# Live-tool turret for CNC lathes

## Who needs it, and why
Builders of mid-size CNC lathes want one bolt-on turret that lets a part be turned, drilled and milled in a single clamping.

## Volume and cost
- 200 units a year
- Works cost: at most €9,000

## What it must do
- Carry 16 radial VDI 30 holders (ISO 10889; heads 68 mm round). Any of them may be driven, by an 8 mm DIN 1809 tang.
- Change to the next station in 0.5 s, release and locking included, with 35 kg of tools, unevenly spread.
- Bring each holder's seating face back within 0.01 mm.
- Hold a 7 kN cutting force, tangential, at that face.
- Drive a tool with 18 N·m up to 1,800 rpm, with 35 N·m peaks, and at up to 4,500 rpm in ten-minute bursts.
- Feed coolant, up to 20 bar, to the working station only.
- Report "locked" and "released".

## What it fits
- Cross slide: twelve M10 screws in two rows, 226 mm apart, pitch 30 mm. Two 12 mm dowels sit on the centreline, level with the second and fourth pairs. The slide ends 50 mm ahead of the first pair.
- Working station: at the side, 100 mm above the slide.
- Oil: 49 bar, two G1/4 ports. Coolant: G3/8.
- Power: 400 V servo drives in the lathe. Signals: 24 V, four-pin M12.

## Limits
- 600 mm wide and 900 mm long
- 460 mm swing with all stations blanked
- 260 kg without oil

## Surroundings
- Flood coolant and chips inside the lathe's enclosure
- Outside fittings survive a 100 N push by hand

**Design reasoning**

Sizes are in millimetres.

## What a 7 kN cut does to the lock

The holder's face sets the disc size. Sixteen flats at 380 across are 380 × tan 11.25° = 75.6 wide, enough for a 68 head. At 320 across they would be 63.7, too narrow. The cut therefore acts at a radius of 190 and asks for 7 × 0.19 = 1.33 kN·m of holding torque. The lock sits 86 behind the tool plane, so the cut also tilts the disc with 7 × 0.086 = 0.60 kN·m.

## Choices that shape the unit

| Question | Alternative | Why it loses | Chosen |
|---|---|---|---|
| Locking | Pin at radius 95 | 0.01 of play there is 0.02 at the holder | Face teeth |
| Unlocking | Disc lifts 5 off two toothed rings | Driven tangs would jam in the groove that guides them; the chip seal opens at each change | A third toothed ring moves; the disc stays |
| 36:1 index gearing | Two 6:1 stages | An 18-tooth, module 2 pinion needs a wheel of 110 tip radius; the slide lies 100 below the axis | Three spur stages |
| Tool motor | On the turret's axis | Its 130 flange reaches 65 up; the index motor's starts at 55 | Beside the axis, by belt |
| Housing | Weldment | Fitting and welding recur 200 times a year | Sand casting; one pattern serves all |

## A lock that pulls on itself

One ring of 48 teeth stands on the shaft and another around it on the housing. A lock ring meshes with both. There are three teeth to a station. The teeth engage 4 deep and the lock ring draws back 5, which leaves 1 clear.

The piston works between diameters 150 and 90: 11,310 mm² × 4.9 N/mm² = 55.4 kN. The oil's reaction is split on purpose. The shaft, with its 125 ring, takes 29.0 kN and a standing cylinder end takes 26.5 kN. Each toothed ring is thus pulled against the lock ring, and the clamp force does not pass through the main bearings' rollers.

The flanks stand 30° from the axis, so torque pushes the teeth apart. Without friction, and with no help from the bearings:

- Shaft ring, mean radius 83.5: torque needs 1,330/0.0835 × tan 30° = 9.2 kN, and tilt 2 × 602/0.0835 = 14.4 kN.
- Housing ring, mean radius 96.25: 8.0 and 12.5 kN.
- The side force unloads teeth a quarter turn away by 2 × 7 × tan 30° = 8.1 kN. Added at right angles to the tilt, it brings the needs to 25.7 of 29.0 kN and 22.9 of 26.5 kN.

About 3 kN is spare on each ring. An estimated 4 kN moves from one ring to the other for each 0.01 by which their teeth differ in level. Holding every size in between to that would be dear. Instead, a 2 thick fitting ring under the housing's toothed ring is ground to a gauged gap at assembly.

## Turning the disc round a busy axis

The tool drive runs through the hollow main shaft, so the index servo stands beside it. The stages are 28:72, 18:63 and 18:72. The 4.8 N·m motor gives 4.8 × 36 = 173 N·m, about 160 after losses. If all 35 kg hang on one half of the disc at radius 200, they ask for 35 × 9.81 × 0.127 = 44 N·m. At 3,000 rpm the disc turns at 500°/s.

With the lock open and the power gone, those 44 N·m could swing the disc onto a hand. The index motor therefore has a spring-applied brake. Holding the disc takes 44/36 = 1.2 N·m; a brake as strong as the motor gives 4.8. It makes the motor 36 longer, 2 kg heavier and dearer. The lathe's drive must release it with 24 V, through the power socket, and keep it released while the motor is live, so it takes no time from the station change.

A 30216 and a 30214 tapered bearing carry the shaft, preloaded through a ground spacer.

## Power for the tool at the side

A standing tube carries the drive shaft to a mitre gear head inside the disc's 270 cavity. The cavity also takes 57,256 mm² × 88 × 7.85 g/cm³ = 40 kg out of the disc. Belt and gears are both 1:1, so the motor's encoder stops the dog's slot at a known angle. A grooved ring keeps idle tangs in line; as the disc turns, the next tang slides sideways into the dog.

The 4.5 kW motor holds 21.5 N·m up to 4,500/21.5 = 209 rad/s, or 2,000 rpm.

## Keeping coolant and oil apart

Coolant crosses to the disc through one sprung bronze bush, which meets only the working station's drilling. A V-ring, a collar on the disc and a lip seal guard the gap behind the disc. Another lip seal keeps gear oil out of the disc's cavity.

## Materials and processes at 200 a year

| Pieces | Material | Process and what it asks |
|---|---|---|
| Housing, rear casing | GJL-300 | Sand cast: draft, cored rooms, stock on machined faces |
| Tool disc | 42CrMo4 | Turned from a forged ring, five-axis milled from one zero |
| Toothed rings | 16MnCr5 | Turned, toothed, carburised, flanks ground: run-out beside the teeth |
| Main shaft, cylinder ring, piston | 42CrMo4 | Turned, ground: reliefs at the shaft's and piston's shoulders |
| Spur gears, pinion shafts | 16MnCr5 | Turned, hobbed, carburised, ground |
| Bevel shafts | 16MnCr5 | Turned, milled teeth, carburised, lapped in pairs |
| Bevel head | GJS-600 | Sand cast, bored |
| Guide ring, drive shaft, support tube | 42CrMo4 | Turned, milled, ground |
| Main and bevel spacers, fitting ring | C45 | Turned or laser cut, ground |
| Rear cover, box lid | A356 | Sand cast |
| Box arm, switch bracket | S355, DC01 | Laser cut, bent |

Servos, bearings, belt, pulleys, seals, switches, terminals and fittings are bought from catalogues, which serves the cost aim.

## Building from both ends

1. Fit the front bearing, cylinder end, piston, cylinder ring and lock ring from the front.
2. Insert the shaft with its toothed ring. Fit spacer, rear bearing, main gear and nut from behind.
3. Lay the housing's toothed ring in the lock ring's teeth, gauge the gap, grind the fitting ring and screw both down.
4. Slide in the two gear shafts. Their front roller bearings come apart, so the shafts go in by hand. Fit the rear casing.
5. Fit support tube and disc. Clock the disc and dowel it.
6. Fit the drive shaft and gear head. Turn the head until a tang in the working station runs freely in the dog, then dowel it.
7. Fit front cover, plugs and wedges, then belt, motors, switches and the other covers.

## Verdict against the brief

- **Stations and interfaces:** met. 16 VDI 30 places, 8.3 dog slot for the 8 tang, centre height 100, and the slide's screws (226 apart, pitch 30) and dowels. The neck, which hangs below the slide's top, ends 4 ahead of the slide. Two G1/4 oil ports, G3/8 for coolant, 400 V motors and a four-pin M12 socket suit the lathe.
- **Station change, 0.5 s:** to be tested. Release and clamp take 5/50 = 0.1 s each; the step is estimated at 0.13 s.
- **Return within 0.01:** to be tested.
- **7 kN cut:** to be tested. The sums above hold it while the two rings' teeth are level within 0.007. The fitting ring's check at assembly still lets the shaft shift by 0.01, worth 4 kN and more than is spare: it must be tightened to 0.007 before release.
- **18 N·m at 1,800 rpm:** met for torque; the motor gives 21.5 N·m, so 16% may be lost on the way. Heat in steady running: to be tested.
- **35 N·m peaks:** missed at the present belt tension. The belt's spans then differ by 35/0.03565 = 982 N, more than twice their 400 N pretension, so the teeth might jump. Each span needs over 982/2 = 491 N: set 600 N before release, once the belt is checked for 600 + 491 = 1,091 N, and bearings and motor shaft for 2 × 600 = 1,200 N, then test.
- **4,500 rpm bursts:** to be tested for heat; the gear head runs in grease.
- **Coolant:** the working station alone is fed: met. Tightness at 20 bar: to be tested.
- **Signals:** met, one switch for each end of the stroke.
- **Size:** met. 522 wide of 600, 803 long of 900, 415 swing of 460, measured over the plugs.
- **Mass:** met by estimate, 232 kg of 260.
- **100 N push:** met at the terminal box; to be tested at the cable glands and motor sockets. At the box's far edge, 175 out, it bends the arm's 4 thick leg, 75 wide across its screw holes, to 6 × 17,500/(75 × 16) = 88 N/mm²; S355 yields at 355.
- **Chips and flood coolant:** to be tested.
- **€9,000:** not costed; priced parts and assembly hours must settle it before release. Castings, catalogue drives and the fitting ring serve it.

The model still has the belt at 400 N pretension and the fitting ring's check at 0.01, and lacks the check valve, relief valve and pressure switch called for below. These weak spots remain; the first must be cured before release:

- A lock that holds when pump or hose fails: missed. Oil pressure alone holds it, so the lathe must watch it. A pilot-operated check valve at the clamp port must trap the oil if pump or hose fails, a relief valve must bleed the trapped oil as it warms, and a pressure switch behind the check valve must break the "locked" signal and so stop the cut; the check valve may slow the release. Still to be worked out are a block that carries all three at the housing's oil ports, the relief valve's setting and return, and the switch's wiring.
- Only 2 of steel stands between each station pin and the disc's face. Its stress under the pin's load is still to be worked out.
- Fitting the lock and lining up the dog take skilled time.

design.py (build123d, millimetres) builds the pieces and their assembly, and ends with product, the parts list, where each made piece names the folder of its shop programs. Its other words: bodies: what moves as one, the first standing still; joins: how the copies of a body hold; joints: a tree, each at 0 in the pose drawn; stops: copies that meet at the end of a range; couples: gears, screws, belts and cables; cables: drawn only; order: each copy with the way it comes from, and how far; show: about six seconds of the product at work; stands: false if it is held, hung or bolted down; mounted: what a wall, door or bench holds; part_of: the larger machine; in_place: wound, tied or threaded where it sits; yearly: how many are made in a year; spec: the ratings, loads, sizes and flows of such a product; drives: what moves each axis; tools: tool points with their payload; fills: oil, gas, sand, potting or vacuum in a vessel, not drawn; tolerances: datums, sizes and fits that matter, by piece. Part 1 of 5:

FILE: design.py
"""Sixteen-station lathe turret: servo index, hydraulic three-piece coupling, live tool drive."""

import math

from build123d import *

# Turret sizes: y runs rearward from the disc's front face, x and z from the axis. Angles run clockwise from the working place (+x), seen from the front.
# Round pieces lie along their own z, which points rearward in the turret. Housing and rear casing have their origin at the turret's datum.

FIT, RUN = 0.03, 0.05  # off the shaft: pilots, running fits
TIGHT = 0.01  # on the shaft: bearing seats, dowels
PRESS, IRON_PRESS = 0.02, 0.01  # off the hole that holds a dowel; on a seat that is pressed or shrunk in
RELIEF = (0.6, 2.5)  # grinding reliefs: depth, width
ROOT_R, TOOL_R = 0.6, 0.5  # inside corners that are quenched or carry load: shoulders; keyways, reliefs and counterbores
EDGE_BREAK = 0.5  # on the disc's edges; covers and plates are tumbled; housing and rear casing have it too, but are drawn without
DRAFT, POCKET_DRAFT, SPOT_FACE = 1, 2, 2  # on the castings' raw faces
DOWEL_L, DOWEL_THREAD = {6: 20, 8: 20, 10: 24}, {6: 4, 8: 5, 10: 6}
PITCH = {3: 0.5, 4: 0.7, 5: 0.8, 6: 1, 8: 1.25, 10: 1.5, 12: 1.75}
CLEAR = {3: 3.4, 4: 4.5, 5: 5.5, 6: 6.6, 8: 9, 10: 11}
SINK, SUNK = {5: 9.5, 6: 11, 8: 14, 10: 17}, {5: 5.5, 6: 6.5, 8: 8.5, 10: 10.5}  # counterbores: diameter, depth
CORD, GROOVE_DEEP, GROOVE_WIDE = 3.5, 3, 4.8  # large O-rings
THIN_CORD, THIN_GROOVE = 1.5, (1.25, 2)  # small O-rings; the groove's depth and width
FACE_CORD, FACE_DEEP, FACE_WIDE = 2, 1.5, 3  # O-rings between two faces
RIGHT, LEFT, REAR, FRONT, UP, DOWN = (1, 0, 0), (-1, 0, 0), (0, 1, 0), (0, -1, 0), (0, 0, 1), (0, 0, -1)
ON_BASE = (Align.CENTER, Align.CENTER, Align.MIN)

# Tool disc and stations: ISO 10889 (VDI) 30
STATIONS, DISC_AF, DISC_W, LAND_W, LAND_STEP = 16, 380, 106, 78, 1
STATION_Y, CAVITY_D, WEB_Y = 52.5, 270, 88
SHANK_D, SHANK_L, SHANK_FLAT, SHANK_ROUND = 30, 55, 27, 8
RACK_PITCH, RACK_DEEP, RACK_ROOT, RACK_GROOVES = 4, 1.5, 0.2, 7
PLUG_D, PLUG_W, PLUG_H, PLUG_OFF, PLUG_EDGE = 64, 55, 15, 2, 0.8
PIN_D, PIN_L, PIN_EDGE, PIN_PROUD = 8, DOWEL_L[8], 6, 9  # the pins stand near the disc's faces, so their fit is light: H6/m6, with retaining compound
PIN_YS = (PIN_EDGE - STATION_Y, DISC_W - PIN_EDGE - STATION_Y)  # from a station's axis
CLAMP_D, CLAMP_X, CLAMP_DEPTH, CLAMP_ANGLE, CLAMP_BORE_L = 20, -40, 29.5, 20, 72
WEDGE_AT, WEDGE_L, WEDGE_HOLE, RACK_CLEAR, PULL_IN = 31, 37, 8.4, 0.4, 0.3
WEDGE_CUP, WEDGE_OFF, WEDGE_WASHER, WEDGE_CLIP_Z, WEDGE_CLIP = (16, 12), 1.2, (10, 15.9, 1), 9.3, (16.8, 1.1)  # the screw's head lies off centre, under a DIN 472 circlip
SHANK_SEAL_Z, WEDGE_SEAL_Z, LEAD_IN = -2.5, -5, 0.8
SHANK_BORE_L, CLAMP_LEAD, WEDGE_TAP = SHANK_L + 3, 5, (8, 16)  # a tap is thread and depth
CLAMP_BORES = [(CLAMP_D + 2 * LEAD_IN, 2 * CLAMP_LEAD), (CLAMP_D, CLAMP_BORE_L + CLAMP_LEAD)]  # the wedge's O-ring passes the slanted mouth freely
CORNER_HOLE_Y, CORNER_TAP, CORNER_SINK = 82.5, (12, 16), 2  # the countersink just reaches the flats beside the corner
COOLANT_D, COOLANT_OFF, COOLANT_R = 6, 16, 112
NOZZLE_TAP, NOZZLE_L, NOZZLE_INLET = (8, 13), DISC_AF / 2 - COOLANT_R + 4, (5.5, 6)
FEED_Y, FEED_D, FEED_H, FEED_DEEP, FEED_BORE = 25, 14, 3, 4, 8  # the VDI 30 pin, through which the coolant enters the holder
FEED_SLOT = (FEED_D + 0.5, FEED_H + 0.2)  # in a plug's head, over that pin
LINK_D, LINK_OFF, LINK_SLOPE, LINK_START = 5.5, 1.5, 45, (6, 7.5)  # the drilling from that pin's seat to the radial one, and its spot face
DISC_PILOT, DISC_PCD, DISC_SINK = 136, 160, 7
COVER_D, COVER_T, COVER_PCD, COVER_SPIGOT = 302, 10, 288, 9
DIAL_OD, DIAL_ID, DIAL_T, DIAL_EDGE, DIAL_PCD = 242, 186, 1, 0.3, 230
COVER_RING_ID, COVER_SINK, COVER_TAP, COVER_JACK, DIAL_GRIP, DIAL_TAP = 220, 11.2, (5, 12), 6, 4, (3, 11)
DIAL_LINES, DIAL_VEE = (DIAL_OD / 2 - 2.5, DIAL_ID / 2 + 2.5), 0.3
RACK_X, WEDGE_ROOT = SHANK_D / 2 - SHANK_FLAT, RACK_PITCH - RACK_ROOT - 2 * (RACK_DEEP + RACK_CLEAR - PULL_IN)
SHANK_GROOVES, WEDGE_GROOVES = [[RACK_PITCH * (k - (count - 1) / 2) - depth for k in range(count)] for count, depth in ((RACK_GROOVES, CLAMP_DEPTH), (4, CLAMP_DEPTH + PULL_IN))]
AXIS_Z = DISC_AF / 2 + PLUG_H

# The fixed ring goes on last, over the shaft's flange, on a fitting ring that is ground to bring its teeth level with the rotating ring's
NECK_D, FIXED_Y, FITTING_Y, HOUSING_Y = 250, 107, 132, 180
FITTING_ID, FITTING_T, FITTING_STOCK = 205.5, 2, 0.4  # it is made this much thicker; the sizes in between ask for 0.17 less to 0.37 more
FITTING_SEAL_D, FITTING_PIN_WAY = 212, 10.4  # over the O-rings on its two faces; round the dowels
CYLINDER_Y = FITTING_Y + FITTING_T
FACE_TEETH, FLANK, TOOTH_TIP, TOOTH_ROOT = 48, 30, 2, 2.5  # tip and root from the pitch plane
TEETH_ID, TEETH_MID, TEETH_OD, MESH_Y = 154, 180, 204, 138.5
STROKE, LOCK_T, LOCK_RECESS, RUN_OUT = 5, 20, 2, 1
LOCK_Y = MESH_Y + TOOTH_ROOT
STOP_Y = LOCK_Y + LOCK_T + STROKE
PISTON_Y = LOCK_Y + LOCK_T - LOCK_RECESS
BORE_D, PISTON_NECK, JOURNAL_D, REACTION_D, GLAND_L = 150, 135, 90, 125, 10  # 113 cm2 to clamp, 33.6 to release
BARREL_D, JOURNAL_Y, JOURNAL_ROOT, PISTON_STEP_Y = 100, 200, 2, 204  # the shaft is stouter ahead of the piston's seal, round the tube's bearing
BAND_W, BAND_T, BAND_PLAY, PISTON_PLAY = 6, 1.5, 0.16, 0.4  # the piston floats in two PTFE guide bands while the teeth centre it, and touches no metal
BAND_GROOVE, NECK_BAND_Y, HEAD_BAND_Y = (BAND_T + BAND_PLAY / 2, BAND_W + 0.2), 178.5, 213  # depth from the face that it slides on, width; places
GLIDE_GROOVE, GLIDE_PLAY = (5.5, 4.2), 0.4  # rotary glide seals: the standing groove's depth and width, and its bore over the hardened land
PISTON_HEAD_Y, PISTON_END_Y, REACTION_Y, REACTION_T = 196, 220, 230, 16
FIXED_PCD, ROTATING_PCD, CYLINDER_PCD, PISTON_PCD = 226, 124, 178, 118
BUSH_D, BUSH_L, BUSH_SPRING_L, COOLANT_FEED_X, COOLANT_CROSS_Y = 14, 12, 10, 95, 171
NECK_SEAL_Y, OUTER_SEAL_Y, INNER_SEAL_Y, REACTION_SEAL_Y, BUSH_SEAL = 171, 204, 212, 238, 7  # the piston's O-rings are of 90 Shore
END_SEAL_Y, END_GLIDE_Y, END_SCREW_Y, END_SCREW, END_DOG = 235, 239.5, 244, (6, 20), (4, 3)  # the cylinder end's seals, and the dog-point screw that keeps it still
END_SEAT_Y, CAGE_ROOM = 250, (136, 5.5)  # its shoulder in the housing; its recess, for the 132 x 6 that the 30216's cage needs
VENT_D, VENT_R, VENT_ANGLE, DRAIN_Y, LOW_HEAD = 6, 85, 234, 161, 6  # the coupling breathes into the sump, above the oil; it has a drain plug
FACE_SEAL, NECK_CROSS_L, NECK_DRAIN_L = (12, FACE_DEEP), NECK_D / 2 - COOLANT_FEED_X + 4, (NECK_D - TEETH_OD) / 2 + 1
JOINT_SEAL_R, JOINT_SEAL_DIP, JOINT_SEAL_BEND = 97, 8.8, 7  # the O-ring on the housing's nose, and how it passes the drillings
BUSH_BORE_L = DISC_W + BUSH_L + BUSH_SPRING_L - FIXED_Y
NECK_HOLE_Y, NECK_TAP = 166, (8, 13)
FIXED_TAP, PISTON_TAP, ROD_TAP, NECK_PLUG = (10, 18), (5, 11), (5, 8.5), (8, 12)
GUIDE_PIN, GUIDE_PIN_DEEP, GUIDE_PIN_WAY = (8, 24), 11, 8.5  # the pins only keep the released lock ring in line; clamped, the teeth alone set its angle
OIL_BAR, COOLANT_BAR = 49, 20

# Bearings: bore, outside, width; tapered ones also cone, cup, roller and count
B30216, B30214 = (80, 140, 28.25, 26, 22, 14.1, 21), (70, 125, 26.25, 24, 21, 12.9, 20)
B6203, B6204, B6304, B6010, B7005 = (17, 40, 12), (20, 47, 14), (20, 52, 15), (50, 80, 16), (25, 47, 12)
NJ203, NJ204, NJ_ROLLERS = (*B6203, 22.1, 25, 6.5, 8), (*B6204, 26.5, 29.7, 7.5, 9), 11  # also the inner ring's track and rib, and the rollers' diameter and length

# Main shaft
SHAFT_Y, FLANGE_D, ROTATING_Y, HUB_D, SHAFT_BORE, SHAFT_END_Y = 100, 180, 122, 104, 52, 408
CONE_Y = REACTION_Y + REACTION_T  # the main nut clamps cones and reaction ring with 50 kN, against the oil's 35.5 on that ring
SHAFT_STEP_Y = CONE_Y + B30216[3] - 1
MAIN_SEAL, MAIN_SEAL_Y = (FLANGE_D, 200, 13), 112  # its lip faces the coolant
COLLAR_ID, COLLAR_OD, COLLAR_H = 184, 199, 5  # on the disc's back: a labyrinth in the seal's bore
WIPER_D, WIPER_W = 248, 8  # the V-ring that shuts the gap behind the disc
OIL_SEAL, OIL_SEAL_ROOM = (B6010[0], 72, 8), (62, 3)  # keeps the gear oil out of the disc

# Housing
HALF_W, CENTRE_H, FOOT_HALF, FOOT_T = 104, 100, 122, 32
FACE_Y, STEP_Y, WING_Y, JOINT_Y = 220, 346, 424, 456
NOSE_R, DECK_Z, DECK_HALF, SHOULDER_Z, TOP_Z, WING_X = 102, 125, 66, 88, 145, -131
TOP_BEVEL = [(HALF_W, 128), (92, TOP_Z)]
CAST_R, HUMP_R, HUMP_H, HOUSING_STOCK, SHOULDER_ENDS = 3, 42, 18, 4, {-1: 290, 1: 330}
CHEEKS, CHEEK_ROOT = [(HALF_W, 56), (97, 56), (70, 74), (0, 46), (0, 85), (-76, 85), (-77, 46), (-HALF_W, 46)], (-91, 46)  # beside the nose, for the galleries
PORT_BOSS_YS, WING_BEVEL, BLEND_R = (300, 315), 8, 5
POCKET_X, POCKET_Y, POCKET_W, POCKET_L, POCKET_R, POCKET_Z = 32.5, 217.5, 49, 17, 5.5, 86
SLOT_X, SLOT_Y, SLOT_PITCH, SLOTS, SLOT_W = 113, 234, 30, 6, 12
LID_D, LID_Y, LID_PCD, LID_RECESS = 90, 272, 99, (14, 1.5)
LID_T, LID_RIM, LID_SCREW_L, FILLER = 12, 4, 16, (72, 30)
PRY_PCD, PRY_POCKET = 92, (6, 7)  # under each screw's head a blade gets beneath the cover's rim
DECK_HOLES = [(-58, 274, 10), (58, 274, 10), (-55, 240, 5), (55, 240, 5), (58, 332, 5)]  # x, y, thread
TOP_HOLES = [(-84, 369, 10), (84, 369, 10), (-86, 352, 4), (50, 370, 4)]
CHAMBER_Y, CHAMBER_R, CHAMBER = 356, 52, (-72, 92, -86, 135)  # gear chamber: left, right, floor, roof
SUMP_YS, SUMP, SUMP_R, SUMP_DRAIN, GEAR_ROOM = (284, 320), (-70, 68, -78, 104), 30, (20, -72), 158
CUP_Y, CUP_LANDS, BORE_LEAD_IN = CONE_Y + B30216[2], (126, 113), (1.5, 2)
PORTS = {"clamp": (404, 100), "release": (369, 100), "coolant": (344, 84)}  # y, z on the left face
G14, G38 = (13.16, 11.8, 19, 6), (16.66, 15, 22, 8)  # ISO 228 thread, core, fitting's hexagon and bore
PIPE_PITCH, PORT_DEEP, PLUG_PITCH, PLUG_DEEP = 1.337, 14, 1, 12
PLUG_SINK = (11, 4)  # in the faces that seat, a taper plug's large end stands in a counterbore
EYE_DEEP = 19  # for the 17 of a DIN 580 eye bolt
EYE_PLUG_DEEP = EYE_DEEP + 3 * PITCH[10]
GALLERY_D = 10 - PLUG_PITCH  # the plugs' tap drill
CLAMP_WAY, RELEASE_WAY = (-88, 227.5, -30), (-84, 193, 35)  # galleries: x, y of the cylinder's inlet, z
COOLANT_WAY, COOLANT_GAUGE_Y = (-88, 262, 80), 240  # x of the first gallery, y and z of the cross gallery, behind the cylinder; the plug in the left shoulder
OIL_PLUGS = [(HALF_W, 416, 50), (FOOT_HALF, 416, -81)]  # the level at which all three wheels dip, and the drain

# Rear casing, motors and cover
CASING_END_Y, TOWER_Y, SPLIT_X, SHELF_Z, CASING_FLOOR = 518, 486, -5, 52, -98
INDEX_AT = (-73, 120)
SERVO_SQ, SERVO_PCD, SERVO_SPIGOT, SERVO_SPIGOT_H, SERVO_FLANGE, SERVO_SHAFT_L = 130, 145, 110, 6, 12, 55  # servo 130
INDEX_BODY, INDEX_L, INDEX_SHAFT = 134, 170, 19  # with its brake
SOCKET_BACK, SOCKET_UP, SOCKET_OUT = 120, 8, 94  # index motor's power socket
TOOL_BODY, TOOL_L, TOOL_SHAFT = 224, 260, 24
CASING_X = INDEX_AT[0] - SERVO_SQ / 2
CASING_SCREWS, CASING_GRIP = [(89, 126), (90, -84), (-104, -84), (-95, 36), (-105, 95)], 13
CASING_POCKETS, CASING_POCKET_Y = [(18, 72, 68, 130), (67, 95, -14, 48)], 476  # cored: left, right, floor, roof
CASING_DOWELS = [(95, -69), (-118, 22)]
SEAL_LAND, SEAL_LOBE_AT, SEAL_LOBE_R = 4.5, (-80, 113), 41  # the joint's O-ring: from the gear chamber's edge, and round the motor pinion
BREATHER_AT, BREATHER_SEAT, SERVO_RECESS = (47, 115), 17, 7.5
CASING_PAD, TUBE_BOSS, TUBE_SOCKET, PINION_HOLE, BELT_ROOM = 40, 72, 10, 42, 90
BELT_BAY = (-50, 26, -66, 0)  # for a finger on the belt's lower span: left, right, floor, roof
BELT_SEAL_LAND, BELT_DRAIN_D, BELT_DRAIN_Y = 4, 6, 511  # the motor plate shuts the belt's room on an O-ring; the room drains at its lowest point
TOWER_Z, TOWER_BEVEL, TOWER_R, CORED_R = INDEX_AT[1] + SERVO_SQ / 2, 14, 10, 12
CASING_HOLES = [((36, 492, TOP_Z), 5, 8), ((51, 492, TOP_Z), 5, 8), ((-45, 468, TOWER_Z), 6, 8)]  # place, thread, depth
HOOD = [(SPLIT_X, 57), (59, 57), (59, -88), (88, -88), (103, -73), (103, 121), (91, 123), (67, TOP_Z - 1), (13, TOP_Z - 1), (SPLIT_X, 127)]  # its leg passes the motor plate
HOOD_OPENING, HOOD_R = [(2, 64), (66, 64), (66, -66), (96, -66), (96, 62), (82, 74), (82, 110), (60, 137), (16, 137), (16, 99), (2, 88)], 10  # round the screws' bosses
HOOD_L, HOOD_WALL, HOOD_END, HOOD_GRIP = 116, 7, 6, 28
HOOD_SCREWS, HOOD_GLANDS = [(70, -78), (92, 98), (6, 106)], [(56, 80), (30, 80)]
WEEP_D, WEEP_X, WEEP_Y = 5, 81, 524  # under the cover: it drains the switches' room, and lets the breather breathe
HOOD_PLUG, EARTH_AT = (40, 617, 141.5), (99.5, 610, 84)
HOOD_PLUG_D, HOOD_PLUG_FACE, EARTH_FACE, EARTH_TAP = 18, 24.5, 11, (5, 11)

# Index gears, 36 to 1: module, pinion's teeth, wheel's teeth, wheel's front y and width
STAGE_1, STAGE_2, STAGE_3 = (1.25, 28, 72, 432, 16), (1.5, 18, 63, 409, 22), (2, 18, 72, 360, 28)
SECOND_SHAFT_ANGLE, BACKLASH = 296, 0.08
FIRST_SEAT, SECOND_SEAT, SECOND_HUB_Y, GEAR_BEARING_Y, END_PLAY = 20, 25, 390, 450, 0.3
FIRST_COLLAR, SECOND_COLLAR, SECOND_HUB, MAIN_HUB = 21.5, 27, 42, 86
DRAW_TAP, DRAW_CENTRE = (6, 12), 8  # a tapped centre hole in the second shaft's end, by which its rear bearing is drawn on
NUT_Y = STAGE_3[3] + STAGE_3[4]
MOTOR_TEETH, FIRST_TEETH, SECOND_TEETH = [(stage[3] - lap, stage[4] + 2 * lap) for stage, lap in ((STAGE_1, 1), (STAGE_2, 1), (STAGE_3, 2))]  # the pinions' front y and width
KEYS = {6: (6, 3.5, 2.8), 8: (7, 4, 3.3), 14: (9, 5.5, 3.8)}  # DIN 6885 by width: height, depth in shaft and in hub
PINION_L, PINION_HUB, PINION_SCREW_Z = 40, 31, 30
MAIN_KEY, FIRST_KEY, SECOND_KEY, PULLEY_KEY = (14, 28, 371.5), (6, 12, 440), (8, 32, 411.5), (6, 32, 484)  # width, length, y
KEY_CORNER = {6: 1.5, 8: 2, 14: 3}  # the index keys are square-ended, and their keyways longer by these radii; the two wheels are also shrunk on

# Tool drive; the sizes ending in _S run along a bevel shaft from the gears' apex
# The input cartridge's flange has fitting stock, and is ground at assembly to line the dog up with the stations along y
# The head turns on its pilot until a tanged mandrel in the working station spins freely in the dog; then it is screwed tight, reamed and dowelled from the front
BEVEL_M, BEVEL_TEETH, BEVEL_FACE, BEVEL_SPIRAL = 3, 20, 13, 35
BEVEL_CONE = BEVEL_M * BEVEL_TEETH / math.sqrt(2)  # the cone distance, and the pitch radius on the back cone
INNER_S, SHOULDER_S, OUTER_S, NUT_S, NOSE_S, STUB_S, SEAL_S, CROSS_PIN_S, END_S = 44, 56, 72, 84, 87, 97, 107, 112, 120
SHIM_T, STUB_D, DOG_D, TANG_W, TANG_PLAY, TANG_R = 0.5, 20, 30, 8, 0.4, 125  # DIN 1809 tang
DOG_SLOT, DOG_FLOOR_S, CROSS_PIN_L = TANG_W + 0.3, TANG_R - 1.2, 28  # even at the dog's rim the slot's floor lies under the guide ring's
SLOT_FLARE = (5, 0.8)  # leads a tang into the dog's slot: length, and width a side
GUIDE_OD, GUIDE_ID, GUIDE_W, GUIDE_PCD = 266, 240, 40, 253
GUIDE_SLOT, GUIDE_FLARE, GUIDE_FLARE_S = TANG_W + TANG_PLAY, (12, 1.2), 122  # leads a tang from the dog into the groove: length, and width a side; its floor
ARM_T, ARM_W, ARM_R, ARM_TAPER = 12, 22, 8, (140, 230)
HEAD_X, HEAD_Z, HEAD_L, HEAD_R = 96, 106, 80, 16
HEAD_S, HEAD_BORE, HEAD_PILOT, HEAD_SCREW = 39.5, 68, 66, (20, 43.5)
HEAD_SINK, NOSE_SIZE, NOSE_CORNER, NOSE_SCREW, CAP_SPIGOT, DOG_SEAL = 10.5, (60, 72), 8, (22, 27), 2.5, (DOG_D, 47, 7)
HEAD_PARTING, ARM_FACE, HEAD_PILOT_L, HEAD_ROOM = -GUIDE_W / 2 - 2, -GUIDE_W / 2 - ARM_T - SPOT_FACE, 32, (70, -36, 38)  # the cored room: diameter, ends
NIPPLE_AT, NIPPLE_SEAT = (24, 20), (10, SPOT_FACE)
CARTRIDGE_D, CARTRIDGE_FLANGE, CARTRIDGE_PCD, HEAD_DOWEL_PCD = 58, 110, 79, 88
HEAD_FOOT, HEAD_DOWEL_WAY = 12, 8  # the head's dowels lie in its foot, at the end of two holes that pass drill, reamer and puller
HEAD_DOWEL_DEEP = DOWEL_L[6] - HEAD_FOOT
TUBE_Y, TUBE_BEARING_Y, TUBE_END_Y = 104, 164, 428
TUBE_D, TUBE_ID, TUBE_PCD, TUBE_WALL = 49, 27, 38, 12
BELL_D, BELL_L, TUBE_NECK, TUBE_COLLAR, CLIP_GROOVE, TUBE_LAND = 92, 20, 70, 57, (47, 2.15), 16
BELL_BORES = [(CARTRIDGE_D, 34), (42, 47), (DOG_D + 2, 80)]  # for cartridge, nut and the drive shaft's socket
GUIDE_TAP, NOSE_TAP, BELL_TAP, TUBE_TAP = (6, 10), (5, 12), (6, 12.5), (6, 10)
TAIL_BEARING_Y, PULLEY_NUT_Y, DRIVE_END_Y, DRIVE_D, TUBE_SEAL_Y = 448, 505, 516, 25, TUBE_END_Y - TUBE_SOCKET / 2
PULLEY_NUT, NUT_ROOM = (20, 32, 9.6), 42
TUBE_SEAT_Y, SOCKET_L, RING_LAND = TUBE_BEARING_Y + B6010[2] + RELIEF[1] + 1, END_S + 1 - STUB_S, 41
OIL_SEAL_Y = TUBE_SEAT_Y + 2
BELT_PITCH, BELT_TEETH, BELT_W, BELT_Y, BELT_ANGLE, PULLEY_TEETH, PULLEY_W = 8, 48, 30, 494, 157, 28, 38
BELT_CENTRES, BELT_FLOOR_Y = (BELT_TEETH - PULLEY_TEETH) * BELT_PITCH / 2, BELT_Y - PULLEY_W / 2 - 5
PLATE_T, PLATE_SLACK, PLATE_TAKE_UP, PLATE_SCREWS = 12, 7.5, 3, [(-121, 42), (-50, 42), (44, 45), (22, -84)]
PULLEY_HOLE, SIGHT_AT, SIGHT_PLUG = 86, (11, -44), (32, 8, 37, 4)  # in the motor's register; over the belt's lower span, shut by a screw plug: thread, length, head, its height
PLATE_RIGHT, PLATE_TOP = 56, SHELF_Z + 2
JACK_X, JACK_Z, JACK_L, JACK_BAR, JACK_BLOCK_L, JACK_GAP, JACK_SCREWS = 37, -62, 20, 12, 34, 8, [(0, -11), (0, 11)]  # the belt's tension screw

# Lock switches and terminal box
ROD_D, ROD_R, ROD_ANGLE, ROD_END_Y, ROD_SEAL = 8, 87, 22.5, 580, (14, 4)
ROD_STUD, ROD_NECK, ROD_AF, ROD_FLAT_L, ROD_WAY = 7, (3.8, 1.5), 6, 7, ROD_D + 1.5
FLAG_D, FLAG_L, FLAG_Y, SWITCH_GAP, BRACKET_T = 20, 20, 545, 0.8, 3
SWITCH_LAP, SWITCH_SLOT = 0.3, (5, 8.5)  # each switch trips this far from its end of the stroke, and is set in a slot: travel, width
BRACKET_W, BRACKET_SCREWS = 22, [(-5, 19), (5, 19)]  # from the rod
BOX_X, BOX_Y, BOX_W, BOX_H, BOX_DEEP, BOX_CORNER = -234, 570, 166, 168, 43, 15
BOX_T, BOX_WALL, BOX_BOSS, BOX_R = 5, 7, 20, 4  # base; the lid's walls, bosses and inside corners
BOX_LID_H, BOX_PANEL = BOX_DEEP - BOX_T, (84, 1)  # the round panel in the lid
ARM_LEFT, ARM_HALF, ARM_DEEP, ARM_SHEET = -306, 82, 37, 4
PAD_X, PAD_Y, PAD_EDGE, PAD_SLOPE, ARM_SCREWS = -142, 506, 12, 35, (-60, -10, 20)
BOX_SCREWS, BOX_GLANDS, BOX_SOCKET = [(-52, -25), (52, 25)], [(-12, -52), (24, -46)], (0, 45)  # from the box's middle
BOX_LID_SCREW, BOX_LID_TAP, GLAND_ROOM, SOCKET_ROOM = (45, 63), (5, 13), 26, 32
CLINCH_D, CLINCH_ROOM = 5.4, 10
TERMINALS, TERMINAL_W, RAIL_L, GLAND_PITCH = 8, 5.2, 80, 1.5


def polar(r, angle):
    """x and z of a place in the turret."""
    return r * math.cos(math.radians(angle)), -r * math.sin(math.radians(angle))


def bearing_to(a, b):
    return math.degrees(math.atan2(a[1] - b[1], b[0] - a[0]))


def centres(stage):
    return stage[0] * (stage[1] + stage[2]) / 2


def meshed(stage, wheel_at, wheel_turn, pinion_at):
    """The angle at which a pinion's teeth fall into its wheel's gaps."""
    line = bearing_to(wheel_at, pinion_at)
    return line + 180 + (180 + (line - wheel_turn) * stage[2]) / stage[1]


SECOND_AT = polar(centres(STAGE_3), SECOND_SHAFT_ANGLE)
GEAR_SPAN = math.dist(INDEX_AT, SECOND_AT)
GEAR_KNEE = math.degrees(math.acos((centres(STAGE_1) ** 2 + GEAR_SPAN**2 - centres(STAGE_2) ** 2) / (2 * centres(STAGE_1) * GEAR_SPAN)))
FIRST_AT = tuple(a + b for a, b in zip(INDEX_AT, polar(centres(STAGE_1), bearing_to(INDEX_AT, SECOND_AT) + GEAR_KNEE)))
GEAR_BEARINGS = [(FIRST_AT, B6203), (SECOND_AT, B6204)]
SECOND_TURN = meshed(STAGE_3, (0, 0), 0, SECOND_AT)
FIRST_TURN = meshed(STAGE_2, SECOND_AT, SECOND_TURN, FIRST_AT)
MOTOR_TURN = meshed(STAGE_1, FIRST_AT, FIRST_TURN, INDEX_AT)
SHANK_RING, WEDGE_RING, BUSH_RING, TUBE_RING = [(d - 2 * THIN_GROOVE[0], THIN_CORD) for d in (SHANK_D, CLAMP_D, BUSH_D, TUBE_D)]
COOLANT_RING, FIXED_RING, SERVO_RING, LID_RING = [(d, FACE_CORD) for d in (FACE_SEAL[0] - 2 * FACE_CORD, FITTING_SEAL_D - 2 * FACE_CORD, SERVO_SPIGOT - 2 * FACE_CORD, FILLER[0])]
DRIVE_TURN = 180 / BEVEL_TEETH
TOOL_AT, ROD_AT, JACK_AT = polar(BELT_CENTRES, BELT_ANGLE), polar(ROD_R, ROD_ANGLE), (JACK_X + JACK_GAP + JACK_BAR / 2, JACK_Z)
SWITCH_Z = FLAG_D / 2 + SWITCH_GAP  # above the rod
SWITCH_YS = (FLAG_Y + SWITCH_LAP, FLAG_Y + FLAG_L + STROKE - SWITCH_LAP)  # locked, released


def spot(at, out):
    """A place on a face, its z pointing out of the metal."""
    return Plane(at, z_dir=out).location


def lying(y, x=0, z=0, turn=0):
    """Lays a round piece along the turret's y."""
    return Pos(x, y, z) * Rot(-90, 0, 0) * Rot(0, 0, turn)


def circle(pcd, count, start=0, z=0, out=DOWN):
    """Places on a bolt circle of a round piece; DOWN is its front."""
    return [Rot(0, 0, start + 360 * k / count) * spot((pcd / 2, 0, z), out) for k in range(count)]


def corners(x, y):
    return [(x, y), (-x, y), (-x, -y), (x, -y)]


def sunk(places, depth):
    return [place * Pos(0, 0, -depth) for place in places]


FLIP = Rot(180, 0, 0)
FLATS = [Rot(0, 0, 360 * k / STATIONS) * Plane((DISC_AF / 2, 0, STATION_Y), x_dir=REAR, z_dir=RIGHT).location for k in range(STATIONS)]
CLAMP_MOUTH = Pos(CLAMP_X, -STATION_Y, -CLAMP_DEPTH) * Rot(0, 0, -CLAMP_ANGLE) * Rot(90, 0, 0)  # from a station's face
CLAMP_MOUTHS, WEDGE_SEAT = [flat * CLAMP_MOUTH for flat in FLATS], CLAMP_MOUTH * Pos(0, 0, -WEDGE_AT)
WEDGE_SCREW = Pos(-WEDGE_OFF, 0, 0)
WEDGE_THREADS = [place * WEDGE_SCREW for place in sunk(CLAMP_MOUTHS, CLAMP_BORE_L)]
PIN_SEATS = [flat * Pos(0, y, 0) for flat in FLATS for y in PIN_YS]
CORNER_HOLES = [Rot(0, 0, 360 * (k + 0.5) / STATIONS) * spot((DISC_AF / 2 / math.cos(math.pi / STATIONS) + 0.5, 0, CORNER_HOLE_Y), RIGHT) for k in range(STATIONS)]
NOZZLES = [flat * Pos(-COOLANT_OFF, PIN_YS[1], 0) for flat in FLATS]
NOZZLE_INLETS = [flat * spot((-COOLANT_OFF, DISC_W - STATION_Y, COOLANT_R - DISC_AF / 2), REAR) for flat in FLATS]
FEEDS, LINK_WAY = [flat * Pos(0, FEED_Y, 0) for flat in FLATS], Vector(-COOLANT_OFF, PIN_YS[1] - FEED_Y)
LINKS = sunk([feed * Plane((0, 0, -FEED_DEEP), x_dir=LINK_WAY, z_dir=UP).location * Pos(LINK_OFF, 0, 0) * Rot(0, -LINK_SLOPE, 0) for feed in FEEDS], -FEED_DEEP)
LINK_L = FEED_DEEP + (LINK_WAY.length - LINK_OFF) / math.sin(math.radians(LINK_SLOPE))
# Bolt circles: diameter, count, first angle
DISC_BOLTS, DISC_DOWELS = (DISC_PCD, 8, 22.5), (DISC_PCD, 2, 0)
COVER_BOLTS, COVER_JACKS, DIAL_BOLTS = (COVER_PCD, 6, 0), (COVER_PCD, 2, 90), (DIAL_PCD, 4, -180 / STATIONS)
ROTATING_BOLTS, ROTATING_DOWELS = (ROTATING_PCD, 12, 15), (ROTATING_PCD, 2, 90)
FIXED_BOLTS, FIXED_DOWELS = (FIXED_PCD, 8, 22.5), (FIXED_PCD, 2, 45)
CYLINDER_BOLTS, CYLINDER_DOWELS, GUIDE_PINS = (CYLINDER_PCD, 8, 0), (CYLINDER_PCD, 2, 112.5), (CYLINDER_PCD, 2, 67.5)
PISTON_BOLTS, ROD_HOLE, VENT_HOLE = (PISTON_PCD, 16, 0), (2 * ROD_R, 1, ROD_ANGLE), (2 * VENT_R, 1, VENT_ANGLE)
GUIDE_BOLTS, CARTRIDGE_BOLTS, TUBE_BOLTS = (GUIDE_PCD, 4, 45), (CARTRIDGE_PCD, 4, 45), (TUBE_PCD, 4, 45)
HEAD_DOWELS, CARTRIDGE_DOWELS, TUBE_DOWELS = (HEAD_DOWEL_PCD, 2, 90), (CARTRIDGE_PCD, 2, 0), (TUBE_PCD, 2, 0)
SERVO_BOLTS, LID_BOLTS = (SERVO_PCD, 4, 45), (LID_PCD, 3, 96)
GALLERIES = [  # mouth, its plug's thread, drill, depth: clamp, release, coolant, gear oil
    (spot((CLAMP_WAY[0], PORTS["clamp"][0], -CENTRE_H), DOWN), 10, GALLERY_D, CENTRE_H + PORTS["clamp"][1]),
    (spot((CLAMP_WAY[0], HOUSING_Y, CLAMP_WAY[2]), FRONT), 10, GALLERY_D, PORTS["clamp"][0] - HOUSING_Y + 2), (spot((-HALF_W, *CLAMP_WAY[1:]), LEFT), 8, 6, 44),
    (Pos(*TOP_HOLES[0][:2], TOP_Z - EYE_PLUG_DEEP), 8, 6.5, TOP_Z - EYE_PLUG_DEEP - RELEASE_WAY[2] + 2),  # under the left eye bolt's thread
    (spot((RELEASE_WAY[0], HOUSING_Y, RELEASE_WAY[2]), FRONT), 10, GALLERY_D, PORTS["release"][0] - HOUSING_Y + 2), (spot((-HALF_W, *RELEASE_WAY[1:]), LEFT), 8, 6, 48),
    (spot((COOLANT_WAY[0], FACE_Y, PORTS["coolant"][1]), FRONT), 10, GALLERY_D, PORTS["coolant"][0] - FACE_Y), (spot((COOLANT_WAY[0], COOLANT_GAUGE_Y, 99), UP), 8, 6, 16),
    (spot((-HALF_W, *COOLANT_WAY[1:]), LEFT), 10, GALLERY_D, HALF_W + COOLANT_FEED_X + 1), (spot((COOLANT_FEED_X, COOLANT_WAY[1], -CENTRE_H), DOWN), 10, GALLERY_D, CENTRE_H + COOLANT_WAY[2]),
    *[(spot(at, RIGHT), 10, GALLERY_D, depth) for at, depth in zip(OIL_PLUGS, (HALF_W - CHAMBER[1], 76))],
]
PORT_HOLES = [(spot((-HALF_W, *at), LEFT), size, HALF_W + way[0] + 2) for at, size, way in zip(PORTS.values(), (G14, G14, G38), (CLAMP_WAY, RELEASE_WAY, COOLANT_WAY))]
SMALL_PLUGS, LARGE_PLUGS = [[mouth for mouth, plug, *_ in GALLERIES if plug == d] for d in (8, 10)]
SEAT_PLUGS = [mouth for mouth in LARGE_PLUGS if round(mouth.position.Y) == HOUSING_Y or round(mouth.position.Z) == -CENTRE_H]  # in the nose and the base
END_SCREW_HOLE, END_SCREW_SINK = spot((0, END_SCREW_Y, -CENTRE_H), DOWN), CENTRE_H - BORE_D / 2 - END_SCREW[1]
LID_SEATS, PRY_SEATS = [[Pos(0, LID_Y, 0) * place for place in circle(pcd, *LID_BOLTS[1:], DECK_Z, UP)] for pcd in (LID_PCD, PRY_PCD)]
FOOT_SLOTS = [(side * SLOT_X, SLOT_Y + k * SLOT_PITCH) for side in (-1, 1) for k in range(SLOTS)]
SLIDE_DOWELS, SLIDE_DOWEL = [spot((0, SLOT_Y + k * SLOT_PITCH, -CENTRE_H), DOWN) for k in (1, 3)], (12, 14)
HOUSING_BORES = [  # places and steps
    ([Pos(0, LID_Y, DECK_Z)], (LID_D, LID_RIM), (FILLER[0] + 2 * FACE_WIDE, LID_RIM + FACE_DEEP), FILLER), (LID_SEATS, LID_RECESS), ([Pos(COOLANT_WAY[0], COOLANT_GAUGE_Y, 108)], (8.5, 9)),
    (SEAT_PLUGS, PLUG_SINK), ([END_SCREW_HOLE], (CLEAR[8], END_SCREW_SINK)),
    ([lying(END_SEAT_Y - HOUSING_STOCK) * FLIP], (B30216[1], CUP_Y - END_SEAT_Y + HOUSING_STOCK)),  # the tapered bearings' cups
    ([lying(CUP_Y - HOUSING_STOCK) * FLIP], (CUP_LANDS[0], 20)), ([lying(CHAMBER_Y)], B30214[1:3], (CUP_LANDS[1], 40)),
    *[([lying(CHAMBER_Y, *at)], (outside - PRESS, width), (outside - 6, width + 1.5)) for at, (_, outside, width) in GEAR_BEARINGS],  # N7 seats for the roller bearings
    ([lying(JOINT_Y, *INDEX_AT)], (PINION_HOLE, 28)), (SLIDE_DOWELS, SLIDE_DOWEL),  # pinion's room, dowels to the slide
]
HOUSING_WAYS = [  # place, drill, depth: signal rod, sump's drain, coolant, coupling's vent
    (lying(HOUSING_Y, *ROD_AT) * FLIP, ROD_WAY, CHAMBER_Y - HOUSING_Y), (lying(CHAMBER_Y, *SUMP_DRAIN), 8, CHAMBER_Y - SUMP_YS[1] + CAST_R),
    (spot((COOLANT_FEED_X, HOUSING_Y, COOLANT_OFF), FRONT), COOLANT_D, COOLANT_WAY[1] - HOUSING_Y),
    (lying(HOUSING_Y, *polar(VENT_R, VENT_ANGLE)) * FLIP, VENT_D, SUMP_YS[0] - HOUSING_Y + CAST_R),
]
HOUSING_DOWELS = [([lying(HOUSING_Y) * place for place in circle(*CYLINDER_DOWELS)], 10), ([lying(JOINT_Y, *at) for at in CASING_DOWELS], 8)]
HOUSING_TAPS = [  # places, thread, depth; those on top take eye bolts and the lathe's guards
    ([lying(HOUSING_Y) * place for place in circle(*CYLINDER_BOLTS)] + [lying(JOINT_Y, *at) for at in CASING_SCREWS], 10, 20),
    (sunk(LID_SEATS, LID_RECESS[1]), 6, LID_SCREW_L + 2), (sunk([END_SCREW_HOLE], END_SCREW_SINK), END_SCREW[0], END_SCREW[1] + 3),
    *[([Pos(x, y, z)], d, {4: 5, 5: 8, 10: EYE_DEEP}[d]) for z, holes in ((DECK_Z, DECK_HOLES), (TOP_Z, TOP_HOLES)) for x, y, d in holes],
]
CASING_TAPS = [  # in the rear face: places, thread, depth
    ([lying(CASING_END_Y, *at) for at in PLATE_SCREWS], 8, 14), ([lying(CASING_END_Y, *at) for at in HOOD_SCREWS], 6, 14),
    ([lying(CASING_END_Y, *seat) * Pos(at) for seat, screws in ((ROD_AT, BRACKET_SCREWS), (JACK_AT, JACK_SCREWS)) for at in screws], 5, 11),
]
BREATHER_HOLE = lying(CASING_POCKET_Y - SPOT_FACE, *BREATHER_AT)
PAD_TAPS = ([spot((PAD_X, PAD_Y, z), LEFT) for z in ARM_SCREWS], 8, 14)
SERVO_TAPS = ([lying(TOWER_Y, *INDEX_AT) * place for place in circle(*SERVO_BOLTS, out=UP)], 8, 15)
BELT_DRAIN = ([spot((TOOL_AT[0], BELT_DRAIN_Y, CASING_FLOOR), DOWN)], (BELT_DRAIN_D, TOOL_AT[1] - BELT_ROOM / 2 - CASING_FLOOR + 2))
HOOD_PLUG_SEAT, EARTH_SEAT, WEEP_SEAT = [lying(CASING_END_Y).inverse() * place for place in (Pos(HOOD_PLUG), spot(EARTH_AT, RIGHT), spot((WEEP_X, WEEP_Y, HOOD[2][1]), DOWN))]  # on the rear cover
WEEP_L = HOOD_OPENING[2][1] - HOOD[2][1] + 2
NECK_EYE, NECK_CROSS = spot((0, -NECK_D / 2, NECK_HOLE_Y - CYLINDER_Y), FRONT), spot((NECK_D / 2, -COOLANT_OFF, COOLANT_CROSS_Y - CYLINDER_Y), RIGHT)  # on the cylinder ring
NECK_DRAIN, END_DIMPLE = spot((0, NECK_D / 2, DRAIN_Y - CYLINDER_Y), REAR), spot((0, BORE_D / 2, END_SCREW_Y - REACTION_Y), REAR)  # under the cylinder ring and the cylinder end
NECK_INLET, NECK_OUTLET = spot((COOLANT_FEED_X, -COOLANT_OFF, HOUSING_Y - CYLINDER_Y), UP), spot((COOLANT_R, -COOLANT_OFF, 0), DOWN)
FIXED_INLET = spot((COOLANT_R, -COOLANT_OFF, FITTING_Y - FIXED_Y), UP)  # in the fixed ring's seat
FLAG_SCREW, PINION_SCREW = spot((FLAG_D / 2, 0, FLAG_L / 2), RIGHT), spot((-PINION_HUB / 2, 0, PINION_SCREW_Z), LEFT)
OUTPUT = Plane((0, 0, 0), x_dir=REAR, z_dir=RIGHT).location  # the output shaft, from the bevel gears' apex
HEAD_HOLES, NOSE_HOLES = [spot((x, HEAD_S - HEAD_L, z), FRONT) for x, z in corners(*HEAD_SCREW)], [OUTPUT * Pos(*at, NOSE_S) for at in corners(*NOSE_SCREW)]
HEAD_DOWEL_HOLES = [lying(HEAD_S - HEAD_L) * place for place in circle(*HEAD_DOWELS)]
NIPPLE_HOLE = spot((NIPPLE_AT[0], HEAD_S - HEAD_L, NIPPLE_AT[1]), FRONT)
ARM_HOLES = [lying(ARM_FACE) * place for place in circle(*GUIDE_BOLTS)]
FLARE, GROOVE_FLARE = [[(slot / 2 + k * wide, DOG_D / 2 + way * (k - 1) * length) for k in (-1, 2)]  # one flared flank of the dog's slot, and of the guide ring's groove
                       for slot, (length, wide), way in ((DOG_SLOT, SLOT_FLARE, 1), (GUIDE_SLOT, GUIDE_FLARE, -1))]
JACK_HOLE, SIGHT_HOLE = spot((JACK_BAR / 2, 0, JACK_BAR / 2), RIGHT), Pos(SIGHT_AT[0], -SIGHT_AT[1], PLATE_T)
TOOL_SOCKET = spot((0, 60, 16 - TOOL_BODY), REAR)  # the tool motor's power socket
RAIL_SCREWS = [(-RAIL_L / 2 + 8, 0), (RAIL_L / 2 - 8, 0)]
BOX_LID_SCREWS = corners(*BOX_LID_SCREW)
BLIND_NUTS = [*[Pos(*at, BOX_T) for at in RAIL_SCREWS], *[spot((*at, 0), DOWN) for at in BOX_SCREWS]]  # closed, so that no screw hole leads into the box
BOX_THREADS = [(BOX_GLANDS, 12, GLAND_PITCH), ([BOX_SOCKET], 16, GLAND_PITCH)]
TERMINAL_XS = [(k - (TERMINALS - 1) / 2) * TERMINAL_W for k in range(TERMINALS)]


# Features


def turned(*rows, mode=Mode.ADD):
    """Revolves a closed half section of (diameter, z) about z; a third number chamfers that corner, or rounds it if negative."""
    at, edges, points = [Vector(row[0] / 2, row[1]) for row in rows], [sum(row[2:]) for row in rows], []
    for k, edge in enumerate(edges):
        points += [at[k] + (at[n % len(at)] - at[k]).normalized() * edge for n in (k - 1, k + 1)] if edge > 0 else [at[k]]
    with BuildSketch(Plane.XZ) as half:
        Polygon(*points, align=None)
        for corner, edge in zip(at, edges):
            if edge < 0:
                fillet(half.vertices().sort_by_distance(corner)[0], -edge)
    return revolve(half.sketch, Axis.Z, mode=mode)


def seal_groove(d, z, way, deep=GROOVE_DEEP, wide=GROOVE_WIDE, radius=0):
    """An O-ring's groove in a bore (way 1) or on a shaft (-1)."""
    floor, mouth = d + 2 * way * deep, d - way
    turned((mouth, z - wide / 2), (floor, z - wide / 2, -radius), (floor, z + wide / 2, -radius), (mouth, z + wide / 2), mode=Mode.SUBTRACT)


def seal_track(face):
    """The groove of an O-ring that runs round a face."""
    outer, inner = [offset(face, side * FACE_WIDE / 2, mode=Mode.PRIVATE) for side in (1, -1)]
    return outer - inner


def relief(d, shoulder, side, way=-1):
    """Lets the grinding wheel run out on one side of a shoulder, in a bore (way 1) or, with round corners, on a shaft (-1)."""
    seal_groove(d, shoulder + side * RELIEF[1] / 2, way, *RELIEF, TOOL_R * (way < 0))


def drill(places, *steps, point=True):
    """Stepped holes of (diameter, depth); the last step ends in the drill's point."""
    rows, top = [(0, 0)], 0
    for d, depth in steps:
        rows, top = rows + [(d, -top), (d, -depth)], depth
    tool = turned(*rows, (0, -top - 0.3 * steps[-1][0] * point), mode=Mode.PRIVATE)
    add([place * tool for place in places], mode=Mode.SUBTRACT)


def bore(places, *steps):
    drill(places, *steps, point=False)


def tap(places, d, depth):
    drill(places, (d, depth), (round(d - PITCH[d] + 0.01, 1), depth + 3 * PITCH[d]))


def dowel_holes(places, d, under=PRESS):
    drill(places, (d - under, DOWEL_L[d] / 2 + 0.5))


def centre_holes(*places, d=4):
    add([place * turned((0, 0), (d, 0), (0, -d / 2 / math.tan(math.radians(30))), mode=Mode.PRIVATE) for place in places], mode=Mode.SUBTRACT)


def lead_in(places, d, edge=LEAD_IN):
    """Chamfers a bore's mouth, for an O-ring or to break its edge."""
    add([place * turned((0, 0), (d + 2 * edge, 0), (d - 2, -edge - 1), (0, -edge - 1), mode=Mode.PRIVATE) for place in places], mode=Mode.SUBTRACT)


def counterbore(places, d, sink, depth, radius=0):
    tool = turned((0, 0), (SINK[d], 0), (SINK[d], -sink, -radius), (CLEAR[d], -sink), (CLEAR[d], -depth), (0, -depth), mode=Mode.PRIVATE)
    add([place * tool for place in places], mode=Mode.SUBTRACT)


def drawn(sketch, length, draft=0, mode=Mode.ADD):
    """Extrudes a sketch along y."""
    return extrude([face if face.normal_at().Y * length > 0 else -face for face in sketch.faces()], abs(length), taper=draft, mode=mode)


def block(outline, y0, y1, radius=0, mode=Mode.ADD, draft=0):
    """An outline of (x, z), drawn along y; with draft it narrows on the way."""
    with BuildSketch(Plane.XZ.offset(-y0)) as section:
        Polygon(*outline, align=None)
        if radius:
            fillet(section.vertices(), radius)
    return drawn(section.sketch, y1 - y0, draft, mode)


def oblong(x0, x1, z0, z1):
    return [(x0, z0), (x1, z0), (x1, z1), (x0, z1)]


def key_seat(d, key, y0=0, turn=0):
    """Where a key lies on a shaft that begins at y0."""
    return Rot(0, 0, turn) * Plane((d / 2 - KEYS[key[0]][1], 0, key[2] - y0), x_dir=UP, z_dir=RIGHT).location


def shaft_keyway(d, key, y0, turn=0, square=True):
    with BuildPart(mode=Mode.PRIVATE) as slot:
        with BuildSketch():
            if square:
                RectangleRounded(key[1] + 2 * KEY_CORNER[key[0]], key[0], KEY_CORNER[key[0]])
            else:
                SlotOverall(key[1], key[0])
        extrude(amount=key[0])
        fillet(slot.edges().group_by(Axis.Z)[0], TOOL_R)
    add(key_seat(d, key, y0, turn) * slot.part, mode=Mode.SUBTRACT)

def hub_keyway(d, width, count=1):
    reach = d / 2 + KEYS[width][2]
    with BuildSketch() as slots:
        with PolarLocations(reach / 2, count):
            RectangleRounded(reach, width, TOOL_R)
    extrude(slots.sketch, 100, both=True, mode=Mode.SUBTRACT)


def wheel_hub(d, length, root=1.5):
    """A hub from z = 0 to the wheel's face, with a fillet there."""
    with BuildSketch(Plane.XZ) as half:
        Polygon((0, 0), (d / 2, 0), (d / 2, length), (d / 2 + 2 * root, length), (0, length + 1), align=None)
        fillet(half.vertices().sort_by_distance((d / 2, length))[0], root)
    revolve(half.sketch, Axis.Z)


def hub_bore(d, length, edge=0.5):
    turned((0, 0), (d + 2 * edge, 0), (d, edge), (d, length - edge), (d + 2 * edge, length), (0, length), mode=Mode.SUBTRACT)


def half_tooth(module, teeth, r):
    """Half the angle that a 20 degree involute tooth fills at radius r, in radians."""
    pressure = math.radians(20)
    roll = math.acos(min(1, module * teeth / 2 * math.cos(pressure) / r))
    return (math.pi / 2 - BACKLASH / module) / teeth + math.tan(pressure) - pressure - math.tan(roll) + roll


def spur_teeth(module, teeth, z, width):
    """A toothed wheel with one tooth on +x."""
    pitch = module * teeth / 2
    tip, root, form = pitch + module, pitch - 1.25 * module, max(pitch * math.cos(math.radians(20)), pitch - 0.85 * module)
    radii, step = [form + (tip - form) * f for f in (0, 0.25, 0.6, 1)], 2 * math.pi / teeth
    at = lambda r, angle: (r * math.cos(angle), r * math.sin(angle))
    with BuildSketch(Plane.XY.offset(z)) as wheel:
        with BuildLine():
            rising, falling = [[at(r, side * half_tooth(module, teeth, r)) for r in radii] for side in (-1, 1)]
            tooth = [
                Spline(*rising, mode=Mode.PRIVATE),
                ThreePointArc(rising[-1], (tip, 0), falling[-1], mode=Mode.PRIVATE),
                Spline(*falling, mode=Mode.PRIVATE),
                ThreePointArc(falling[0], at(root, step / 2), at(form, step - half_tooth(module, teeth, form)), mode=Mode.PRIVATE),
            ]
            add([curve.edge().rotate(Axis.Z, 360 * k / teeth) for k in range(teeth) for curve in tooth])
        make_face()
    extrude(wheel.sketch, width, dir=UP)


def half_face_tooth(r, height):
    """Half a coupling tooth's thickness at a height over the pitch plane; each flank holds a radius of that plane."""
    return r * math.tan(math.pi / 2 / FACE_TEETH) - height * math.tan(math.radians(FLANK))


def face_teeth(inner, outer, z, way, start=0):
    """Straight coupling teeth standing on z."""
    with BuildPart(mode=Mode.PRIVATE) as tooth:
        for r in (inner / 2 - 1, outer / 2 + 1):
            foot, crest, top = half_face_tooth(r, -TOOTH_ROOT), half_face_tooth(r, TOOTH_TIP), z + way * (TOOTH_ROOT + TOOTH_TIP)
            with BuildSketch(Plane.YZ.offset(r)):
                Polygon((-foot, z), (foot, z), (crest, top), (-crest, top), align=None)
        loft(ruled=True)
        turned((inner, z - 9), (outer, z - 9), (outer, z + 9), (inner, z + 9), mode=Mode.INTERSECT)
    add([Rot(0, 0, start + 360 * k / FACE_TEETH) * tooth.part for k in range(FACE_TEETH)])


def flange(a, b, height, t, up=1, lap=0):
    """Folds a flange, radius t, from the edge a to b of a sheet that lies on z = 0 to its left; lap lengthens its flat to close a corner."""
    along = Vector(*b) - Vector(*a)
    way = along.normalized()
    plane = Plane((*a, 0 if up > 0 else t), x_dir=(way.Y, -way.X, 0), z_dir=-up * way)
    with BuildSketch(plane) as bend:
        with Locations((0, 2 * t)):
            Circle(2 * t)
            Circle(t, mode=Mode.SUBTRACT)
        Rectangle(2 * t, 2 * t, align=Align.MIN, mode=Mode.INTERSECT)
    extrude(bend.sketch, along.length, dir=way)
    with BuildSketch(plane.offset(up * lap)) as flat:
        Polygon(*oblong(t, 2 * t, 2 * t, height), align=None)
    extrude(flat.sketch, along.length + 2 * lap, dir=way)


def box_outline(inset):
    x, y, cut = BOX_W / 2 - inset, BOX_H / 2 - inset, BOX_CORNER - inset * (2 - math.sqrt(2))
    return [(x, cut - y), (x, y - cut), (x - cut, y), (cut - x, y), (-x, y - cut), (-x, cut - y), (cut - x, -y), (x - cut, -y)]


def hexagon(af, z, height, mode=Mode.ADD):
    with BuildSketch(Plane.XY.offset(z)) as flats:
        RegularPolygon(af / 2, 6, major_radius=False)
    extrude(flats.sketch, height, mode=mode)


def rack(crest, way, grooves, end, root=RACK_ROOT):
    """Cuts the toothed flat of VDI 30 along z, up to end; way is the side of x on which the metal lies."""
    flanks = ((-RACK_DEEP - root / 2, 0), (-root / 2, RACK_DEEP), (root / 2, RACK_DEEP), (RACK_DEEP + root / 2, 0))
    teeth, back = [(crest + way * deep, z + along) for z in grooves for along, deep in flanks], crest - way * SHANK_D
    block([(crest, -SHANK_L - 1), *teeth, (crest, end), (back, end), (back, -SHANK_L - 1)], -SHANK_D, SHANK_D, mode=Mode.SUBTRACT)
